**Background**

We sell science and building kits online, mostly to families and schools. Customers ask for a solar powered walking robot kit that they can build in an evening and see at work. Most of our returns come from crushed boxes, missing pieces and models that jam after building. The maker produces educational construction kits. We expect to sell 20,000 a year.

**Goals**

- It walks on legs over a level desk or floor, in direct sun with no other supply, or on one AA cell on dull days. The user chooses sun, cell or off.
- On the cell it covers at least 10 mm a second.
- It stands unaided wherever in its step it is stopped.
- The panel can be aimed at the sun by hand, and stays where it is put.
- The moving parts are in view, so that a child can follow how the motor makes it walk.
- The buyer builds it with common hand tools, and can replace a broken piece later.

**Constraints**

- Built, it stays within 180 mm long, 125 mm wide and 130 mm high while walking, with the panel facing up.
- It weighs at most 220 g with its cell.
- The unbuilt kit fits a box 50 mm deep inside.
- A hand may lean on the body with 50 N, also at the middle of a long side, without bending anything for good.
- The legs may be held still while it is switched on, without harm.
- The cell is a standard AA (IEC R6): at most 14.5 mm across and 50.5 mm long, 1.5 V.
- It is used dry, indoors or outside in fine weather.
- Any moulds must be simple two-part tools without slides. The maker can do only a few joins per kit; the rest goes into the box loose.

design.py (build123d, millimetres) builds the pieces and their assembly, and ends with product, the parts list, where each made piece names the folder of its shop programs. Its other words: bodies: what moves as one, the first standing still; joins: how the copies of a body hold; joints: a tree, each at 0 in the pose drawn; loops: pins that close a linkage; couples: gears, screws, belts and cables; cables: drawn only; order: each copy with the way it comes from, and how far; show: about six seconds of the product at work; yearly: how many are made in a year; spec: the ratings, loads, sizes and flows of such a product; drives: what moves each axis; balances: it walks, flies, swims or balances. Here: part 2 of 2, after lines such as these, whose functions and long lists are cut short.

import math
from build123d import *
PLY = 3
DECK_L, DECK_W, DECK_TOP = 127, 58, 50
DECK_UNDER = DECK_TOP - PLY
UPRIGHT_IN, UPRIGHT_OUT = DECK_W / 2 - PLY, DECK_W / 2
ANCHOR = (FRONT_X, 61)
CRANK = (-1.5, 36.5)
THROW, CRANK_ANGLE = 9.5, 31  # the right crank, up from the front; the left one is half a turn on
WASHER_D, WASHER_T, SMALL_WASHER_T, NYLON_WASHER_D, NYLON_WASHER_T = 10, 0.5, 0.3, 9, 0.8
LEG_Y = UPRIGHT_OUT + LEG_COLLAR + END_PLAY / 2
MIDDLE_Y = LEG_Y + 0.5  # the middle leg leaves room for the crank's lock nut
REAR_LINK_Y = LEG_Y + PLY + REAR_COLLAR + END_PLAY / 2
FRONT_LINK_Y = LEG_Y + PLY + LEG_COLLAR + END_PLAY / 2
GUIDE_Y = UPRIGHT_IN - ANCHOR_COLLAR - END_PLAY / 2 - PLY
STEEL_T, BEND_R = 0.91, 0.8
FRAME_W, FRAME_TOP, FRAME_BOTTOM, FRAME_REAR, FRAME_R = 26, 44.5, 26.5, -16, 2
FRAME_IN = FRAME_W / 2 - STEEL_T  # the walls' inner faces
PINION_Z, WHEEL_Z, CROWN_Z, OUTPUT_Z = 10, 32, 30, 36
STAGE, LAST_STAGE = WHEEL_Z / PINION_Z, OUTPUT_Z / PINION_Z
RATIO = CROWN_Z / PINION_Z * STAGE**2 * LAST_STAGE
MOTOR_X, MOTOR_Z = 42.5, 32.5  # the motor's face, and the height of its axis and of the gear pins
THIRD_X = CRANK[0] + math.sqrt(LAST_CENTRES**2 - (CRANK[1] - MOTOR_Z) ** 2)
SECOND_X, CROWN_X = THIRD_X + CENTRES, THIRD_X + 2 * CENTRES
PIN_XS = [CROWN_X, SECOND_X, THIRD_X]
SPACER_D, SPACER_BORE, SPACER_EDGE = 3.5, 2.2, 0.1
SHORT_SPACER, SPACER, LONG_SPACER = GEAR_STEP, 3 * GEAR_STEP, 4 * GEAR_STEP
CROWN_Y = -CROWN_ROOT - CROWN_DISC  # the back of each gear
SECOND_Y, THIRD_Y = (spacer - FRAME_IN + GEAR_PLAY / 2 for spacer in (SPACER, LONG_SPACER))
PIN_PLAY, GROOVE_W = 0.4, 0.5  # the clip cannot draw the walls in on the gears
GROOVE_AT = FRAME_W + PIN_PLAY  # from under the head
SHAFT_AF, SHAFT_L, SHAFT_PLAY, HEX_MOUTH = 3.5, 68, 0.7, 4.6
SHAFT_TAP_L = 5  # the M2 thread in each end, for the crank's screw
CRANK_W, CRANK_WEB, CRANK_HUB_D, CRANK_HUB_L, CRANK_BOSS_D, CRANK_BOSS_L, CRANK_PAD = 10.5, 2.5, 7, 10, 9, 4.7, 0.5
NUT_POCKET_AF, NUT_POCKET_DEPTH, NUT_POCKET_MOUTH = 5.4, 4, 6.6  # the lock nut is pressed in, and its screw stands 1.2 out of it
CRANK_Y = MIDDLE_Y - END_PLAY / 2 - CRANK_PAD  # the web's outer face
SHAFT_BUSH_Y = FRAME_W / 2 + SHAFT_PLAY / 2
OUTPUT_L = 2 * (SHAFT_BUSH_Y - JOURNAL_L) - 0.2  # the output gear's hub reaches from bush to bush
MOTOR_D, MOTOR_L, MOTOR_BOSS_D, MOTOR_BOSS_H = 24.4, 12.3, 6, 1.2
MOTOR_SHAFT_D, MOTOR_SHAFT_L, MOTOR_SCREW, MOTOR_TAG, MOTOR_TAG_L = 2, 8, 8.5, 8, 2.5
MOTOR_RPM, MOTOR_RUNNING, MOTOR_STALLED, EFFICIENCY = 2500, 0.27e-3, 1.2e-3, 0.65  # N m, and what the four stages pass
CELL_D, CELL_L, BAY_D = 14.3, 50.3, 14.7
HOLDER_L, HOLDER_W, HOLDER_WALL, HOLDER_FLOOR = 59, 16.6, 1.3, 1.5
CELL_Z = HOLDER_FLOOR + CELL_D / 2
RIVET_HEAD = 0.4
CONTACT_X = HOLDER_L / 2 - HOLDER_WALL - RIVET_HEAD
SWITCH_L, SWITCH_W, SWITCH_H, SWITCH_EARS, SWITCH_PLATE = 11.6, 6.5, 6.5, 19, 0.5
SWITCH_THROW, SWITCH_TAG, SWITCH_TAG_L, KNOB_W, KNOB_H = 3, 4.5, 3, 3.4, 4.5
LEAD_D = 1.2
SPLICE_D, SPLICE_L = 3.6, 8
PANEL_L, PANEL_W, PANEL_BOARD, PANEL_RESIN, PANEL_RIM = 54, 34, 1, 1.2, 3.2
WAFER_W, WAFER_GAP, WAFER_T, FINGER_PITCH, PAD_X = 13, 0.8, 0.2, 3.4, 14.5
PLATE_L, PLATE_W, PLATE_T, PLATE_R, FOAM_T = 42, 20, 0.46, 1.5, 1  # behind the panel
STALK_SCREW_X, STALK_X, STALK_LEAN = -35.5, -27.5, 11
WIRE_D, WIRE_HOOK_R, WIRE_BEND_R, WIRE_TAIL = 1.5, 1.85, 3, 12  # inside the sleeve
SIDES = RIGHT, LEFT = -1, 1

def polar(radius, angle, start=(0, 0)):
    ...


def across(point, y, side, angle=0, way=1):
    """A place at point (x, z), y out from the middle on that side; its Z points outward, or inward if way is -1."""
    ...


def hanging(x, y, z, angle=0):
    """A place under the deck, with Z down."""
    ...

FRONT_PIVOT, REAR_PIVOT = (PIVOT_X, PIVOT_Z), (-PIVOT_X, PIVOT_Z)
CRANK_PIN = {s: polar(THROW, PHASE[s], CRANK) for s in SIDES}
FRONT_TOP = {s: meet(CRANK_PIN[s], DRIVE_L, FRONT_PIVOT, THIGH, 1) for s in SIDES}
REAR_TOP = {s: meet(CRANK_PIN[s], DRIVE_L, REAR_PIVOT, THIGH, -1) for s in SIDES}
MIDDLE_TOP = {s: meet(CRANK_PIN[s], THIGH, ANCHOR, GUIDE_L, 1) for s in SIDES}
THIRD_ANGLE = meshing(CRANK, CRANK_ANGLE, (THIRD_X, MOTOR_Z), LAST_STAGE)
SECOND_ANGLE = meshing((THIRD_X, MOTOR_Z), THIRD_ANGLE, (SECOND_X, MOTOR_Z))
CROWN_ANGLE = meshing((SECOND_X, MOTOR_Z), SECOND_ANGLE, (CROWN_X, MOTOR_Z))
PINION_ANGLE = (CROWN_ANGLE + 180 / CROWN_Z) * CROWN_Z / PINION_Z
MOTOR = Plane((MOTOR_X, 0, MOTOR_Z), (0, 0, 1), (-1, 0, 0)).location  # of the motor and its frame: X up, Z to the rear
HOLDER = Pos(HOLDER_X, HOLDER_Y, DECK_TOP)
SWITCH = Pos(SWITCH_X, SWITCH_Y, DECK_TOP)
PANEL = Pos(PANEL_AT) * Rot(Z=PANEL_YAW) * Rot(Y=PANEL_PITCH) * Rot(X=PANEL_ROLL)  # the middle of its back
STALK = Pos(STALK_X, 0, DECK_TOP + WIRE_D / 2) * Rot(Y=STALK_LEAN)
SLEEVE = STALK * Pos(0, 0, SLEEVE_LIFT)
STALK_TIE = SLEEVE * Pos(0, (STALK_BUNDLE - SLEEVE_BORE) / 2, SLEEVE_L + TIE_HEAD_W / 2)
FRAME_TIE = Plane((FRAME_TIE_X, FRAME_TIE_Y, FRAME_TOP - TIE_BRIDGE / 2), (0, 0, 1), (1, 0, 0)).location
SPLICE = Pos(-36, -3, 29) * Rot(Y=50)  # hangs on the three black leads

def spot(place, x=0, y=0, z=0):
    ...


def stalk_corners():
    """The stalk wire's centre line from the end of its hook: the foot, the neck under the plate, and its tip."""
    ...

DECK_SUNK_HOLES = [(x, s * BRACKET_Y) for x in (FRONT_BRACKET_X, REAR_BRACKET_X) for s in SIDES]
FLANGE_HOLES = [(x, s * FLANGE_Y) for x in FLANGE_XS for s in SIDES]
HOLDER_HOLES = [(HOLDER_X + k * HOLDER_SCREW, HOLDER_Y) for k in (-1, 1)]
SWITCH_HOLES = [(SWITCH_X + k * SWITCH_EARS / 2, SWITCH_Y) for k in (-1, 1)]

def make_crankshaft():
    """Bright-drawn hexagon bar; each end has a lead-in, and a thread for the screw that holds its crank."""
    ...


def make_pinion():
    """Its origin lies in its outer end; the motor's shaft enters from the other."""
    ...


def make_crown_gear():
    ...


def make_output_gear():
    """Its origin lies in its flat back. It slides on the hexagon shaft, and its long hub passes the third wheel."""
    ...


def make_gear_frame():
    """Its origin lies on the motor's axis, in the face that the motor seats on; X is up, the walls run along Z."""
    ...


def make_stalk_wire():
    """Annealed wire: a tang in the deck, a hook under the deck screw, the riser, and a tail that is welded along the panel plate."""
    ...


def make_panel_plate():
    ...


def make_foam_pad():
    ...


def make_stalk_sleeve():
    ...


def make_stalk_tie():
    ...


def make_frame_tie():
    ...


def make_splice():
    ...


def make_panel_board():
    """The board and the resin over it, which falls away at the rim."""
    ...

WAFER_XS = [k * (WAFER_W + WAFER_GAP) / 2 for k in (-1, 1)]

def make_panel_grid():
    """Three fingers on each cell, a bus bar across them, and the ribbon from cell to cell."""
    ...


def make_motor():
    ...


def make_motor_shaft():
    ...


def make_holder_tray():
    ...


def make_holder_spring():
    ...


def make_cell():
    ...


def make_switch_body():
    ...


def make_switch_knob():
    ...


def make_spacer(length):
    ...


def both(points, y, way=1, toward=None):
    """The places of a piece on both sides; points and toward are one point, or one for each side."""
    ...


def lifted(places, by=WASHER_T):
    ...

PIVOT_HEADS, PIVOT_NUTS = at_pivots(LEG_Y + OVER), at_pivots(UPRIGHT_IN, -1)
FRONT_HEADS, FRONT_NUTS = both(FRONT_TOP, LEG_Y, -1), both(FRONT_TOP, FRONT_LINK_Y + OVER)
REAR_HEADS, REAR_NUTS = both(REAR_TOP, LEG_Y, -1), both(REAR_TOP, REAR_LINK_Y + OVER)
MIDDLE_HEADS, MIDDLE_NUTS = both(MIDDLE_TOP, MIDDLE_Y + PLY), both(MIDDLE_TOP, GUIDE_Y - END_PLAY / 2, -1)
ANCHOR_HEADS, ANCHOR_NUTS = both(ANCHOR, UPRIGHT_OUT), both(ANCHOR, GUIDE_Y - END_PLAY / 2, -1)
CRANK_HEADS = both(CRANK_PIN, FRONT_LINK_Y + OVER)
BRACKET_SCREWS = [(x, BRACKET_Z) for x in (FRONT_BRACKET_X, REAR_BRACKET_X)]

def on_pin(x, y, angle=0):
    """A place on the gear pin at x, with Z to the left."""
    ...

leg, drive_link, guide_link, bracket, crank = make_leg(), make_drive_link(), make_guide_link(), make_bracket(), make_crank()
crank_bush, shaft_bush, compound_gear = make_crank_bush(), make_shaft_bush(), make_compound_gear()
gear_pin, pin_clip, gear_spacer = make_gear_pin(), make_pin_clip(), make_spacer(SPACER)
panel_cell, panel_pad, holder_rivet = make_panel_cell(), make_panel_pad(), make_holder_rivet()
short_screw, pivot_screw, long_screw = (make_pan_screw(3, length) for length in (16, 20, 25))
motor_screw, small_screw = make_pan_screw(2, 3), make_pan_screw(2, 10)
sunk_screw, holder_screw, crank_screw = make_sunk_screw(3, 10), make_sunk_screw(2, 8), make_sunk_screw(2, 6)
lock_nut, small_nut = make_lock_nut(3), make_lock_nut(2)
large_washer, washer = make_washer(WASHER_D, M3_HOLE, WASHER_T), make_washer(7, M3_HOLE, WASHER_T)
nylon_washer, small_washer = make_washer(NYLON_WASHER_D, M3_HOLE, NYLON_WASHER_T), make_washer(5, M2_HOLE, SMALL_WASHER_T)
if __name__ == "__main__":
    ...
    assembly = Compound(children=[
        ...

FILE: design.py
        MOTOR * make_gear_frame(),  # Gear frame-1
        MOTOR * make_motor(),  # Motor-1
        MOTOR * make_motor_shaft(),  # Motor shaft-1
        MOTOR * Pos(0, 0, MOTOR_SHAFT_L) * Rot(Z=PINION_ANGLE - 90) * Rot(X=180) * make_pinion(),  # Pinion-1
        on_pin(CROWN_X, CROWN_Y, CROWN_ANGLE) * make_crown_gear(),  # Crown gear-1
        on_pin(SECOND_X, SECOND_Y, SECOND_ANGLE) * compound_gear,  # Compound gear-1
        on_pin(THIRD_X, THIRD_Y, THIRD_ANGLE) * compound_gear,  # Compound gear-2
        across(CRANK, OUTPUT_L / 2, LEFT, CRANK_ANGLE, -1) * make_output_gear(),  # Output gear-1
        *[on_pin(x, FRAME_W / 2) * gear_pin for x in PIN_XS],  # Gear pin
        *[on_pin(x, FRAME_W / 2 - GROOVE_AT - GROOVE_W, 90) * pin_clip for x in PIN_XS],  # Pin clip
        on_pin(CROWN_X, FRAME_IN - SPACER) * gear_spacer,  # Gear spacer-1
        on_pin(SECOND_X, -FRAME_IN) * gear_spacer,  # Gear spacer-2
        on_pin(SECOND_X, FRAME_IN - SHORT_SPACER) * make_spacer(SHORT_SPACER),  # Short gear spacer-1
        on_pin(THIRD_X, -FRAME_IN) * make_spacer(LONG_SPACER),  # Long gear spacer-1
        across(CRANK, 0, LEFT, CRANK_ANGLE) * make_crankshaft(),  # Crankshaft-1
        *[place * shaft_bush for place in both(CRANK, SHAFT_BUSH_Y, toward=CRANK_PIN)],  # Shaft bush
        *[place * crank for place in both(CRANK, CRANK_Y, toward=CRANK_PIN)],  # Crank
        *[place * crank_screw for place in both(CRANK, CRANK_Y)],  # Crank screw
        HOLDER * make_holder_tray(),  # Holder tray-1
        *[HOLDER * Pos(k * CONTACT_X, 0, CELL_Z) * Rot(Y=90 * k) * holder_rivet for k in (-1, 1)],  # Holder rivet
        HOLDER * Pos(CONTACT_X, 0, CELL_Z) * Rot(Y=-90) * make_holder_spring(),  # Holder spring-1
        HOLDER * Pos(CELL_L - CONTACT_X, 0, CELL_Z) * Rot(Y=-90) * make_cell(),  # Cell-1
        SWITCH * make_switch_body(),  # Switch body-1
        SWITCH * make_switch_knob(),  # Switch knob-1
        Pos(stalk_corners()[0]) * make_stalk_wire(),  # Stalk wire-1
        SLEEVE * make_stalk_sleeve(),  # Stalk sleeve-1
        STALK_TIE * make_stalk_tie(),  # Stalk tie-1
        FRAME_TIE * make_frame_tie(),  # Frame tie-1
        SPLICE * make_splice(),  # Splice-1
        PANEL * Pos(0, 0, -FOAM_T - PLATE_T) * make_panel_plate(),  # Panel plate-1
        PANEL * Pos(0, 0, -FOAM_T) * make_foam_pad(),  # Foam pad-1
        PANEL * make_panel_board(),  # Panel board-1
        *[PANEL * Pos(x, 0, PANEL_BOARD + PANEL_RESIN) * panel_cell for x in WAFER_XS],  # Panel cell
        PANEL * Pos(0, 0, PANEL_BOARD + PANEL_RESIN + WAFER_T) * make_panel_grid(),  # Panel grid-1
        *[PANEL * Pos(k * PAD_X, 0, 0) * panel_pad for k in (-1, 1)],  # Panel pad
        *[place * large_washer for place in PIVOT_HEADS + FRONT_HEADS + REAR_HEADS + MIDDLE_HEADS + ANCHOR_HEADS + CRANK_HEADS],  # Large washer
        *[place * large_washer for place in FRONT_NUTS + REAR_NUTS + MIDDLE_NUTS],  # Large washer
        *[place * nylon_washer for place in ANCHOR_NUTS],  # Nylon washer
        *[place * washer for place in PIVOT_NUTS],  # Washer
        *[place * pivot_screw for place in lifted(PIVOT_HEADS + FRONT_HEADS + CRANK_HEADS)],  # Pivot screw
        *[place * short_screw for place in lifted(REAR_HEADS + ANCHOR_HEADS)],  # Short pivot screw
        *[place * long_screw for place in lifted(MIDDLE_HEADS)],  # Long pivot screw
        *[place * lock_nut for place in lifted(PIVOT_NUTS + FRONT_NUTS + REAR_NUTS + MIDDLE_NUTS) + lifted(ANCHOR_NUTS, NYLON_WASHER_T)],  # Lock nut
        *[place * lock_nut for place in both(CRANK_PIN, CRANK_Y - CRANK_BOSS_L + NUT_POCKET_DEPTH, -1, toward=CRANK)],  # Lock nut
        *[Pos(x, y, DECK_TOP) * sunk_screw for x, y in DECK_SUNK_HOLES + FLANGE_HOLES],  # Sunk screw
        *[place * sunk_screw for point in BRACKET_SCREWS for place in both(point, UPRIGHT_OUT)],  # Sunk screw
        *[hanging(x, y, DECK_UNDER - STEEL_T) * lock_nut for x, y in DECK_SUNK_HOLES + FLANGE_HOLES],  # Lock nut
        *[place * lock_nut for point in BRACKET_SCREWS for place in both(point, UPRIGHT_IN - STEEL_T, -1)],  # Lock nut
        *[MOTOR * Pos(0, s * MOTOR_SCREW, STEEL_T) * motor_screw for s in SIDES],  # Motor screw
        *[Pos(x, y, DECK_TOP + HOLDER_FLOOR - 0.1) * holder_screw for x, y in HOLDER_HOLES],  # Holder screw
        *[Pos(x, y, DECK_TOP + SWITCH_PLATE) * small_screw for x, y in SWITCH_HOLES],  # Small screw
        Pos(STALK_SCREW_X, 0, DECK_TOP + WIRE_D) * small_washer,  # Small washer-1
        hanging(STALK_SCREW_X, 0, DECK_UNDER) * small_washer,  # Small washer-2
        Pos(STALK_SCREW_X, 0, DECK_TOP + WIRE_D + SMALL_WASHER_T) * small_screw,  # Small screw-3
        *[hanging(x, y, DECK_UNDER) * small_nut for x, y in HOLDER_HOLES + SWITCH_HOLES],  # Small nut
        hanging(STALK_SCREW_X, 0, DECK_UNDER - SMALL_WASHER_T) * small_nut,  # Small nut-5
    ])


# ---------------------------------------------------------------- product

def made(name, material, finish):
    return {name: {"folder": name.lower().replace(" ", "_"), "material": material, "finish": finish}}


def copies(name, *numbers):
    return [f"{name}-{n}" for n in numbers]


def put(names, way, travel=30):
    return {"put": names, "from": list(way), "travel": travel}


def slipped(names, way, then):
    """For nuts and washers between the sides: off the screw's end, then out at right angles."""
    return {"put": names, "path": [[8 * v for v in way], [30 * v for v in then]]}


def point(p, y=0):
    return [p[0], y, p[1]]


def hinge(name, on, at, axis=(0, 1, 0)):
    return {"name": name, "type": "hinge", "on": on, "moves": name, "at": at, "axis": list(axis)}


def lead(colour, *points, on_panel=0):
    """A lead through these points, of which the first on_panel move with the panel; it rounds each corner evenly."""
    spots = [Vector(p) for p in points]
    runs = [(b - a).normalized() for a, b in zip(spots, spots[1:])]
    ways = [runs[0], *((a + b).normalized() for a, b in zip(runs, runs[1:])), runs[-1]]
    return {"d": LEAD_D, "finish": f"{colour} plastic",
            "through": [["panel" if k < on_panel else "body", list(p), list(way)] for k, (p, way) in enumerate(zip(spots, ways))]}


def at_neck(*points):
    return [spot(STALK_TIE, *p) for p in points]


def down_stalk(way, foot):
    """A panel lead's way through the tie and the sleeve, on the front (way 1) or the rear of the wire."""
    return at_neck(*[(way * 0.65, 0.5, z) for z in (0.5, -0.5, -3)]) + [spot(SLEEVE, *foot, z) for z in (8, 0.5)]


def along_frame(up, inward):
    """A lead's way along the gear frame's left wall, at that place in the tie."""
    return [spot(FRAME_TIE, up, inward, ahead) for ahead in (30.5, 27.5, 0, -2.5, -4)]


def into_splice(angle):
    return [spot(SPLICE, *polar(0.72, angle), z) for z in (SPLICE_L + 3, SPLICE_L - 1, 2)]


UP, DOWN, AHEAD, BEHIND, TO_LEFT, TO_RIGHT = (0, 0, 1), (0, 0, -1), (1, 0, 0), (-1, 0, 0), (0, 1, 0), (0, -1, 0)
WHITE, GEAR_RED = "#eef0f0 plastic", "#c8371e plastic"
SOLAR_MOTOR = "solar DC motor RF-300, 1.5 V, 2500 rpm, 25 mA idle, 0.3 A stalled, knurled shaft"
SOLAR_PANEL = "solar panel 1 V 0.2 W, 54 x 34, epoxy"
CELL_HOLDER = "battery holder 1 x AA, 59 x 16.6 x 16, 1.5 V"
SLIDE_SWITCH = "slide switch SPDT on-off-on, 0.5 A, M2 ears 19 apart"
CABLE_TIE = {"bought": "cable tie 2.5 x 100, nylon, 80 N", "material": "pa66", "finish": "natural white nylon", "grams": 0.15, "flexible": True}

PANEL_PARTS = ["Panel board-1", *copies("Panel cell", 1, 2), "Panel grid-1", *copies("Panel pad", 1, 2)]
NECK = stalk_corners()[2] - Plane(STALK).z_dir * WIRE_BEND_R

pieces = {}
for name in ("Deck", "Right front upright", "Left front upright", "Right rear upright", "Left rear upright", "Leg", "Drive link", "Guide link"):
    pieces |= made(name, "plywood", "spruce")
for name in ("Leg bush", "Rear link bush", "Guide bush", "Anchor bush", "Crank bush", "Shaft bush"):
    pieces |= made(name, "acetal (POM)", WHITE)
for name in ("Crown gear", "Compound gear", "Output gear"):
    pieces |= made(name, "acetal (POM)", GEAR_RED)
pieces |= made("Pinion", "PA6", WHITE) | made("Crank", "PA6", "grey plastic")
pieces |= made("Gear frame", "galvanised steel DX51D", "zinc steel") | made("Bracket", "galvanised steel DX51D", "zinc steel")
pieces |= made("Gear pin", "cold-heading steel C10C", "nickel") | made("Crankshaft", "steel C45", "nickel")
pieces["Crankshaft"]["threads"] = [{"male": False, "d": 2, "pitch": 0.4, "from": [0, 0, s * SHAFT_L / 2], "to": [0, 0, s * (SHAFT_L / 2 - SHAFT_TAP_L)]} for s in SIDES]
pieces |= made("Stalk wire", "cold-heading steel C10C", "yellow zinc steel") | made("Panel plate", "steel DC01", "yellow zinc steel")
pieces |= made("Foam pad", "foam", "white foam")
for name, length in (("Short gear spacer", SHORT_SPACER), ("Gear spacer", SPACER), ("Long gear spacer", LONG_SPACER)):
    pieces[name] = {"bought": f"round spacer M2 x {length:g}, bore {SPACER_BORE}, outside {SPACER_D}, nylon", "material": "pa6", "finish": "natural white nylon",
                    "grams": round(0.007 * length, 2)}
pieces |= {
    "Motor": {"bought": SOLAR_MOTOR, "material": "steel", "finish": "zinc steel", "grams": 21.6,
              "threads": [{"male": False, "d": 2, "pitch": 0.4, "from": [0, s * MOTOR_SCREW, 0], "to": [0, s * MOTOR_SCREW, -3]} for s in SIDES]},
    "Motor shaft": {"bought": SOLAR_MOTOR, "material": "steel", "finish": "steel", "grams": 0.4},
    "Panel board": {"bought": SOLAR_PANEL, "material": "fibreglass and epoxy", "finish": "#10222a plastic", "grams": 5.8},
    "Panel cell": {"bought": SOLAR_PANEL, "material": "silicon", "finish": "#0e1248 plastic", "grams": 0.3},
    "Panel grid": {"bought": SOLAR_PANEL, "material": "tinned copper", "finish": "tinned", "grams": 0.1},
    "Panel pad": {"bought": SOLAR_PANEL, "material": "tinned copper", "finish": "tinned", "grams": 0.03},
    "Holder tray": {"bought": CELL_HOLDER, "material": "PP", "finish": "black plastic", "grams": 3.5},
    "Holder rivet": {"bought": CELL_HOLDER, "material": "brass", "finish": "nickel", "grams": 0.15},
    "Holder spring": {"bought": CELL_HOLDER, "material": "spring steel", "finish": "nickel", "grams": 0.3, "flexible": True},
    "Cell": {"bought": "CELL AA", "finish": "black paint", "grams": 23},
    "Switch body": {"bought": SLIDE_SWITCH, "material": "steel", "finish": "blackened steel", "grams": 1.6},
    "Switch knob": {"bought": SLIDE_SWITCH, "material": "pom", "finish": "black plastic", "grams": 0.2},
    "Stalk sleeve": {"bought": "slit corrugated conduit 8 x 5.2, 40 long", "material": "PP", "finish": "black plastic", "grams": 0.6, "flexible": True},
    "Stalk tie": CABLE_TIE,
    "Frame tie": CABLE_TIE,
    "Splice": {"bought": "closed-end crimp terminal for three leads, insulated", "material": "tinned copper", "finish": "black plastic", "grams": 0.15},
    "Large washer": {"bought": "large washer M3, 3.2 x 10 x 0.5", "material": "steel", "finish": "zinc steel", "grams": 0.28},
    "Washer": {"bought": "ISO7089 M3"},
    "Nylon washer": {"bought": "large nylon washer M3, 3.2 x 9 x 0.8", "material": "pa66", "finish": "natural white nylon", "grams": 0.05},
    "Pin clip": {"bought": "DIN6799 1.5"},
    "Pivot screw": {"bought": "ISO7045 M3x20"},
    "Short pivot screw": {"bought": "ISO7045 M3x16"},
    "Long pivot screw": {"bought": "ISO7045 M3x25"},
    "Lock nut": {"bought": "ISO10511 M3"},
    "Sunk screw": {"bought": "countersunk cross-recess screw ISO 7046 M3x10", "material": "steel", "finish": "zinc steel", "grams": 0.54,
                   "threads": [{"male": True, "d": 3, "pitch": 0.5, "from": [0, 0, -1.65], "to": [0, 0, -10]}]},
    "Motor screw": {"bought": "pan head cross-recess screw ISO 7045 M2x3 with locking patch", "material": "steel", "finish": "zinc steel", "grams": 0.2,
                    "threads": [{"male": True, "d": 2, "pitch": 0.4, "from": [0, 0, 0], "to": [0, 0, -3]}]},
    "Holder screw": {"bought": "countersunk cross-recess screw ISO 7046 M2x8", "material": "steel", "finish": "zinc steel", "grams": 0.2,
                     "threads": [{"male": True, "d": 2, "pitch": 0.4, "from": [0, 0, -1.2], "to": [0, 0, -8]}]},
    "Crank screw": {"bought": "countersunk cross-recess screw ISO 7046 M2x6 with locking patch", "material": "steel", "finish": "zinc steel", "grams": 0.15,
                    "threads": [{"male": True, "d": 2, "pitch": 0.4, "from": [0, 0, -1.2], "to": [0, 0, -6]}]},
    "Small screw": {"bought": "ISO7045 M2x10"},
    "Small washer": {"bought": "ISO7089 M2"},
    "Small nut": {"bought": "ISO10511 M2"},
}

bodies = {
    "body": ["Deck-1"],
    "motor": ["Motor shaft-1", "Pinion-1"],
    "crown gear": ["Crown gear-1"],
    "second gear": ["Compound gear-1"],
    "third gear": ["Compound gear-2"],
    "crank": ["Crankshaft-1", "Output gear-1", *copies("Shaft bush", 1, 2), *copies("Crank", 1, 2), *copies("Crank bush", 1, 2),
              *copies("Pivot screw", 7, 8), *copies("Large washer", 13, 14), *copies("Lock nut", 13, 14), *copies("Crank screw", 1, 2)],
    "switch": ["Switch knob-1"],
    "panel": ["Panel plate-1", "Foam pad-1", *PANEL_PARTS],
}
joints = [
    hinge("crank", "body", point(CRANK)),
    hinge("third gear", "body", point((THIRD_X, MOTOR_Z), THIRD_Y)),
    hinge("second gear", "body", point((SECOND_X, MOTOR_Z), SECOND_Y)),
    hinge("crown gear", "body", point((CROWN_X, MOTOR_Z), CROWN_Y)),
    hinge("motor", "body", point((MOTOR_X, MOTOR_Z)), AHEAD),
    {"name": "switch", "type": "slide", "on": "body", "moves": "switch", "at": list(SWITCH.position), "axis": AHEAD,
     "range": [-SWITCH_THROW, SWITCH_THROW], "holds_by": ["Switch knob-1", "Switch body-1"]},
    {"name": "panel", "type": "ball", "on": "body", "moves": "panel", "at": list(NECK), "axis": list(Plane(STALK).z_dir),
     "range": {"tilt": [-35, 55], "lean": [-55, 55], "turn": [-110, 110]}, "flexes": "Stalk wire-1"},
]
loops, seats, leg_steps = [], [], []
for n, (s, side) in enumerate(((RIGHT, "right"), (LEFT, "left")), 1):
    def part(name, offset=0):
        return f"{name}-{n + offset}"

    def bolted(washer, screw, inner_washer, lock, then):
        """Washer and screw from outside, washer and lock nut from inside."""
        return [put([washer], out), put([screw], out), slipped([inner_washer], inward, then), slipped([lock], inward, then)]

    def linked(group, limb, spacer, washer, screw, *outer):
        """An end leg is bolted to its link on the bench, and the two go on together."""
        steps = [{"put": [limb]}, put([spacer], out), put([washer], inward), put([screw], inward), *[put([name], out) for name in outer]]
        return [{"group": group, "steps": steps}, put([f"@{group}"], out)]

    out, inward = (0, s, 0), (0, -s, 0)
    bodies |= {
        f"{side} front leg": [part("Leg"), part("Leg bush", 4), part("Pivot screw", 4), part("Large washer", 4), part("Large washer", 14), part("Lock nut", 4)],
        f"{side} rear leg": [part("Leg", 2), part("Rear link bush"), part("Short pivot screw"), part("Large washer", 6), part("Large washer", 16), part("Lock nut", 6)],
        f"{side} middle leg": [part("Leg", 4), part("Guide bush"), part("Long pivot screw"), part("Large washer", 8), part("Large washer", 18), part("Lock nut", 8)],
        f"{side} front link": [part("Drive link")],
        f"{side} rear link": [part("Drive link", 2)],
        f"{side} guide link": [part("Guide link")],
    }
    leg_y, middle_y, front_y, rear_y, guide_y = (s * (y + PLY / 2) for y in (LEG_Y, MIDDLE_Y, FRONT_LINK_Y, REAR_LINK_Y, GUIDE_Y))
    joints += [
        hinge(f"{side} front leg", "body", point(FRONT_PIVOT, leg_y)),
        hinge(f"{side} rear leg", "body", point(REAR_PIVOT, leg_y)),
        hinge(f"{side} guide link", "body", point(ANCHOR, guide_y)),
        hinge(f"{side} middle leg", "crank", point(CRANK_PIN[s], middle_y)),
        hinge(f"{side} front link", "crank", point(CRANK_PIN[s], front_y)),
        hinge(f"{side} rear link", "crank", point(CRANK_PIN[s], rear_y)),
    ]
    loops += [
        {"between": [f"{side} front link", f"{side} front leg"], "at": point(FRONT_TOP[s], front_y), "axis": TO_LEFT},
        {"between": [f"{side} rear link", f"{side} rear leg"], "at": point(REAR_TOP[s], rear_y), "axis": TO_LEFT},
        {"between": [f"{side} guide link", f"{side} middle leg"], "at": point(MIDDLE_TOP[s], guide_y), "axis": TO_LEFT},
    ]
    front_upright, rear_upright = (f"{side.title()} {end} upright-1" for end in ("front", "rear"))
    seats += [  # each bush holds by its pilot, and the crank's nut in its pocket, before the screw comes
        (part("Anchor bush"), front_upright), (part("Leg bush"), front_upright), (part("Leg bush", 2), rear_upright),
        (part("Leg bush", 4), part("Leg")), (part("Rear link bush"), part("Leg", 2)), (part("Guide bush"), part("Leg", 4)),
        (part("Crank bush"), part("Crank")), (part("Lock nut", 12), part("Crank")),
    ]
    leg_steps += [
        slipped([part("Anchor bush")], inward, UP), slipped([part("Guide link")], inward, UP),
        *bolted(part("Large washer", 10), part("Short pivot screw", 2), part("Nylon washer"), part("Lock nut", 10), UP),
        {"group": f"{side} middle leg", "steps": [{"put": [part("Leg", 4)]}, put([part("Guide bush")], inward)]}, put([f"@{side} middle leg"], out),
        *bolted(part("Large washer", 8), part("Long pivot screw"), part("Large washer", 18), part("Lock nut", 8), UP),
        put([part("Crank bush")], out), put([part("Leg bush", 2)], out),
        *linked(f"{side} rear leg", part("Leg", 2), part("Rear link bush"), part("Large washer", 6), part("Short pivot screw"),
                part("Drive link", 2), part("Large washer", 16), part("Lock nut", 6)),
        *bolted(part("Large washer", 2), part("Pivot screw", 2), part("Washer", 2), part("Lock nut", 2), DOWN),
        put([part("Leg bush")], out),
        *linked(f"{side} front leg", part("Leg"), part("Leg bush", 4), part("Large washer", 4), part("Pivot screw", 4),
                part("Drive link"), part("Large washer", 14), part("Lock nut", 4)),
        put([part("Large washer", 12)], out), put([part("Pivot screw", 6)], out),
        *bolted(part("Large washer"), part("Pivot screw"), part("Washer"), part("Lock nut"), DOWN),
    ]

# The frame lies on its right wall: each gear or spacer stands on the one before, and the pin drops through them.
gear_stacks = [["Crown gear-1", "Gear spacer-1"], ["Gear spacer-2", "Compound gear-1", "Short gear spacer-1"], ["Long gear spacer-1", "Compound gear-2"]]
gear_steps = []
for n, stack in enumerate(gear_stacks, 1):
    gear_steps += [*[put([name], BEHIND, 60) for name in stack], put([f"Gear pin-{n}"], TO_LEFT, 35), put([f"Pin clip-{n}"], DOWN)]

order = [
    {"group": "gearbox", "steps": [
        {"put": ["Motor-1", "Motor shaft-1"]}, put(["Pinion-1"], BEHIND), put(["Gear frame-1"], BEHIND), put(copies("Motor screw", 1, 2), BEHIND, 60),
        *gear_steps,
        {"group": "crankshaft", "steps": [
            {"put": ["Crank-1"]}, put(["Lock nut-13"], TO_LEFT), put(["Crankshaft-1"], TO_LEFT), put(["Crank screw-1"], TO_RIGHT),
            put(["Shaft bush-1"], TO_LEFT, 65)]},
        # The shaft slides through the output gear until its bush meets the wall; the left crank's arm points away from the right one's.
        put(["Output gear-1"], BEHIND), put(["Shaft bush-2"], TO_LEFT), put(["@crankshaft"], TO_RIGHT, 65),
        {"group": "left crank", "steps": [{"put": ["Crank-2"]}, put(["Lock nut-14"], TO_RIGHT)]}, put(["@left crank"], TO_LEFT),
        put(["Crank screw-2"], TO_LEFT)]},
    {"group": "stalk", "steps": [{"put": ["Stalk wire-1"]}, put(["Panel plate-1"], Plane(PANEL).z_dir)]},
    {"put": ["Deck-1"]},
    put(["Holder tray-1", *copies("Holder rivet", 1, 2), "Holder spring-1"], UP), put(["Switch body-1", "Switch knob-1"], UP),
    put([*copies("Holder screw", 1, 2), *copies("Small screw", 1, 2)], UP), put(copies("Small nut", 1, 2, 3, 4), DOWN),
    put(["Right front upright-1", "Left front upright-1"], AHEAD), put(["Right rear upright-1", "Left rear upright-1"], BEHIND),
    put(copies("Bracket", 1, 2, 3, 4), DOWN),
    put(copies("Sunk screw", 1, 2, 3, 4), UP), put(copies("Lock nut", 15, 16, 17, 18), DOWN),
    # A spanner holds each upright's nut on its bracket while the screw is driven in.
    put(copies("Lock nut", 23, 25), DOWN), put(copies("Sunk screw", 9, 11), TO_RIGHT),
    put(copies("Lock nut", 24, 26), DOWN), put(copies("Sunk screw", 10, 12), TO_LEFT),
    put(["@gearbox"], DOWN, 40), put(copies("Sunk screw", 5, 6, 7, 8), UP), put(copies("Lock nut", 19, 20, 21, 22), DOWN),
    *leg_steps,
    # The driver passes the bare plate; then the panel is stuck on, and the slit sleeve is clipped over wire and leads from the side.
    put(["@stalk"], UP), put(["Small washer-1"], UP, 70), put(["Small screw-3"], UP, 70), put(["Small washer-2"], DOWN), put(["Small nut-5"], DOWN),
    put(["Foam pad-1"], Plane(PANEL).z_dir), put(PANEL_PARTS, Plane(PANEL).z_dir),
    put(["Stalk sleeve-1"], TO_RIGHT, 10), {"put": ["Stalk tie-1"], "in_place": "tied"},
    {"put": ["Frame tie-1"], "in_place": "tied"}, put(["Splice-1"], DOWN),
    put(["Cell-1"], UP),
]

MOTOR_PLUS, MOTOR_MINUS = (spot(MOTOR, k * MOTOR_TAG, 0, -MOTOR_L - MOTOR_TAG_L) for k in (1, -1))
SOLAR_TAG, COMMON_TAG, CELL_TAG = (spot(SWITCH, k * SWITCH_TAG, 0, -SWITCH_H - SWITCH_TAG_L) for k in (-1, 0, 1))
CELL_PLUS, CELL_MINUS = (spot(HOLDER, k * (HOLDER_L / 2 + RIVET_HEAD), 0, CELL_Z - 1.5) for k in (-1, 1))
PANEL_MINUS, PANEL_PLUS = (spot(PANEL, k * PAD_X, 0, -0.3) for k in (-1, 1))

product = {
    "name": "Walking robot kit",
    "yearly": 20000,
    "pieces": pieces,
    "bodies": bodies,
    "joins": [
        ["Pinion-1", "Motor shaft-1", "press"],  # on the knurl, flush with the shaft's end
        *[[*pair, "press"] for pair in seats],
        *[[f"Pin clip-{n}", f"Gear pin-{n}", "snap"] for n in (1, 2, 3)],  # sprung into its groove from below
        ["Stalk wire-1", "Panel plate-1", "weld"],  # resistance weld along the wire's tail
        ["Foam pad-1", "Panel plate-1", "glue"],  # the pad is double-sided tape
        ["Panel board-1", "Foam pad-1", "glue"],
        *[[cell, other, "glue"] for cell in copies("Panel cell", 1, 2) for other in ("Panel board-1", "Panel grid-1")],
        ["Stalk tie-1", "Stalk wire-1", "tie"],  # ties the panel's two leads to the wire, above the sleeve
        ["Frame tie-1", "Gear frame-1", "tie"],  # keeps the three leads from the front off the crankshaft
        ["Cell-1", "Holder tray-1", "snap"],
    ],
    "joints": joints,
    "loops": loops,
    "couples": [
        {"follows": "third gear", "drive": "crank", "ratio": -LAST_STAGE, "between": ["Compound gear-2", "Output gear-1"]},
        {"follows": "second gear", "drive": "third gear", "ratio": -STAGE, "between": ["Compound gear-1", "Compound gear-2"]},
        {"follows": "crown gear", "drive": "second gear", "ratio": -STAGE, "between": ["Crown gear-1", "Compound gear-1"]},
        {"follows": "motor", "drive": "crown gear", "ratio": CROWN_Z / PINION_Z, "between": ["Pinion-1", "Crown gear-1"]},
    ],
    "drives": [{"joint": "crank", "by": ["Motor-1", "Motor shaft-1"], "brake": False, "speed": round(6 * MOTOR_RPM / RATIO),
                "rated": round(MOTOR_RUNNING * RATIO * EFFICIENCY, 3), "peak": round(MOTOR_STALLED * RATIO * EFFICIENCY, 3)}],
    "balances": True,  # it walks: each middle foot in turn lifts its side of the body
    # Supply rails: the panel, 1 V 0.2 A, on the switch's rear tag; the cell, 1.5 V, 0.3 A at most, on its front tag.
    # The switch's middle tag feeds the one motor through the yellow lead; the three black leads meet in the splice.
    # There is no driver, brake, encoder or sensor: the switch's middle position is the stop.
    # The switch never joins panel and cell, so the cell is not charged. The kit has no fuse: the stalled motor takes 0.45 W.
    "cables": [
        # The panel's two leads each lie in a loop behind it, as slack for aiming it.
        lead("red", PANEL_PLUS, spot(PANEL, PAD_X - 0.5, 4, -1.9), *at_neck((8.5, 4, 3.8), (4.8, 5.3, 4.1), (2.2, 3.2, 4), (1, 1, 2.2)), *down_stalk(1, (1.1, -0.7)),
             (-26, -0.6, 48), (-27, -6, 40), (-32, -12, 32), (-39, -15, 27.5), (-45, -15, 27), (-48, -10.5, 31), (-44, -1, 33), (-38, 9, 32.5), (-36, 14, 37),
             SOLAR_TAG, on_panel=2),
        lead("black", PANEL_MINUS, spot(PANEL, -PAD_X + 1, 3, -2.2), *at_neck((-12.5, 8, 5), (-6.5, 7.5, 4.6), (-2.6, 3.6, 4.2), (-1, 1, 2.2)), *down_stalk(-1, (0.6, 1)),
             (-26, 1, 48), (-25.5, -0.5, 42), *into_splice(180), on_panel=2),
        lead("red", CELL_PLUS, (-19, 3, 56.3), (-21.5, 1.7, 53.8), (-23.3, 0.8, 49.5), (-23.5, -1, 44), (-25, -8, 37), (-31, -14, 30.5), (-38, -17, 25), (-45, -18, 21), (-50.5, -15, 22),
             (-48, -8.5, 26.5), (-38, 1.5, 29), (-29, 11, 32), (-27, 14, 37), CELL_TAG),
        lead("black", CELL_MINUS, (46.8, 5.3, 56.5), (48.7, 9, 55), (49.7, 13.3, 52.5), (50, 15, 48.5), (48.5, 15, 44), (43.5, 14.3, 41.8), (34, 13.8, 42.8), *along_frame(0.62, -0.3),
             (-19, 11, 43.4), (-22.5, 3, 40.5), *into_splice(60)),
        lead("black", MOTOR_MINUS, (59.2, 0, 22), (58.7, 0.3, 18.5), (55, 2, 16.8), (50, 7, 18.5), (46, 13, 24), (43.8, 14.2, 32), (40, 14, 39), (32, 13.8, 41), *along_frame(-0.62, -0.3),
             (-18.5, 11, 41.3), (-20.5, 3.5, 39.5), (-23, -2, 38), *into_splice(300)),
        lead("yellow", MOTOR_PLUS, (59.8, 1.3, 39.6), (61.5, 5, 36.5), (61.5, 10, 31), (58.5, 14, 26.5), (50, 15.8, 27.5), (45, 16.2, 33), (40, 16, 39), (32, 15.6, 41.6), *along_frame(0, -1.38),
             (-19, 15.5, 40.5), (-23, 17, 35), (-28.3, 16.5, 33.8), (-31.5, 14.3, 37.5), COMMON_TAG),
    ],
    "order": order,
    "show": [
        {"move": {"panel.turn": 60}, "seconds": 0.5},
        {"move": {"panel.turn": 0, "switch": -SWITCH_THROW}, "seconds": 0.5},
        {"move": {"crank": 720}, "seconds": 5.3, "steady": True},
        {"move": {"switch": 0}, "seconds": 0.3},
    ],
    "spec": {"grams": 175, "volts": 1.5, "loads": [{"on": "Deck-1", "newtons": 50, "way": list(DOWN), "at": [0, -HOLDER_W, DECK_TOP]}]},
}
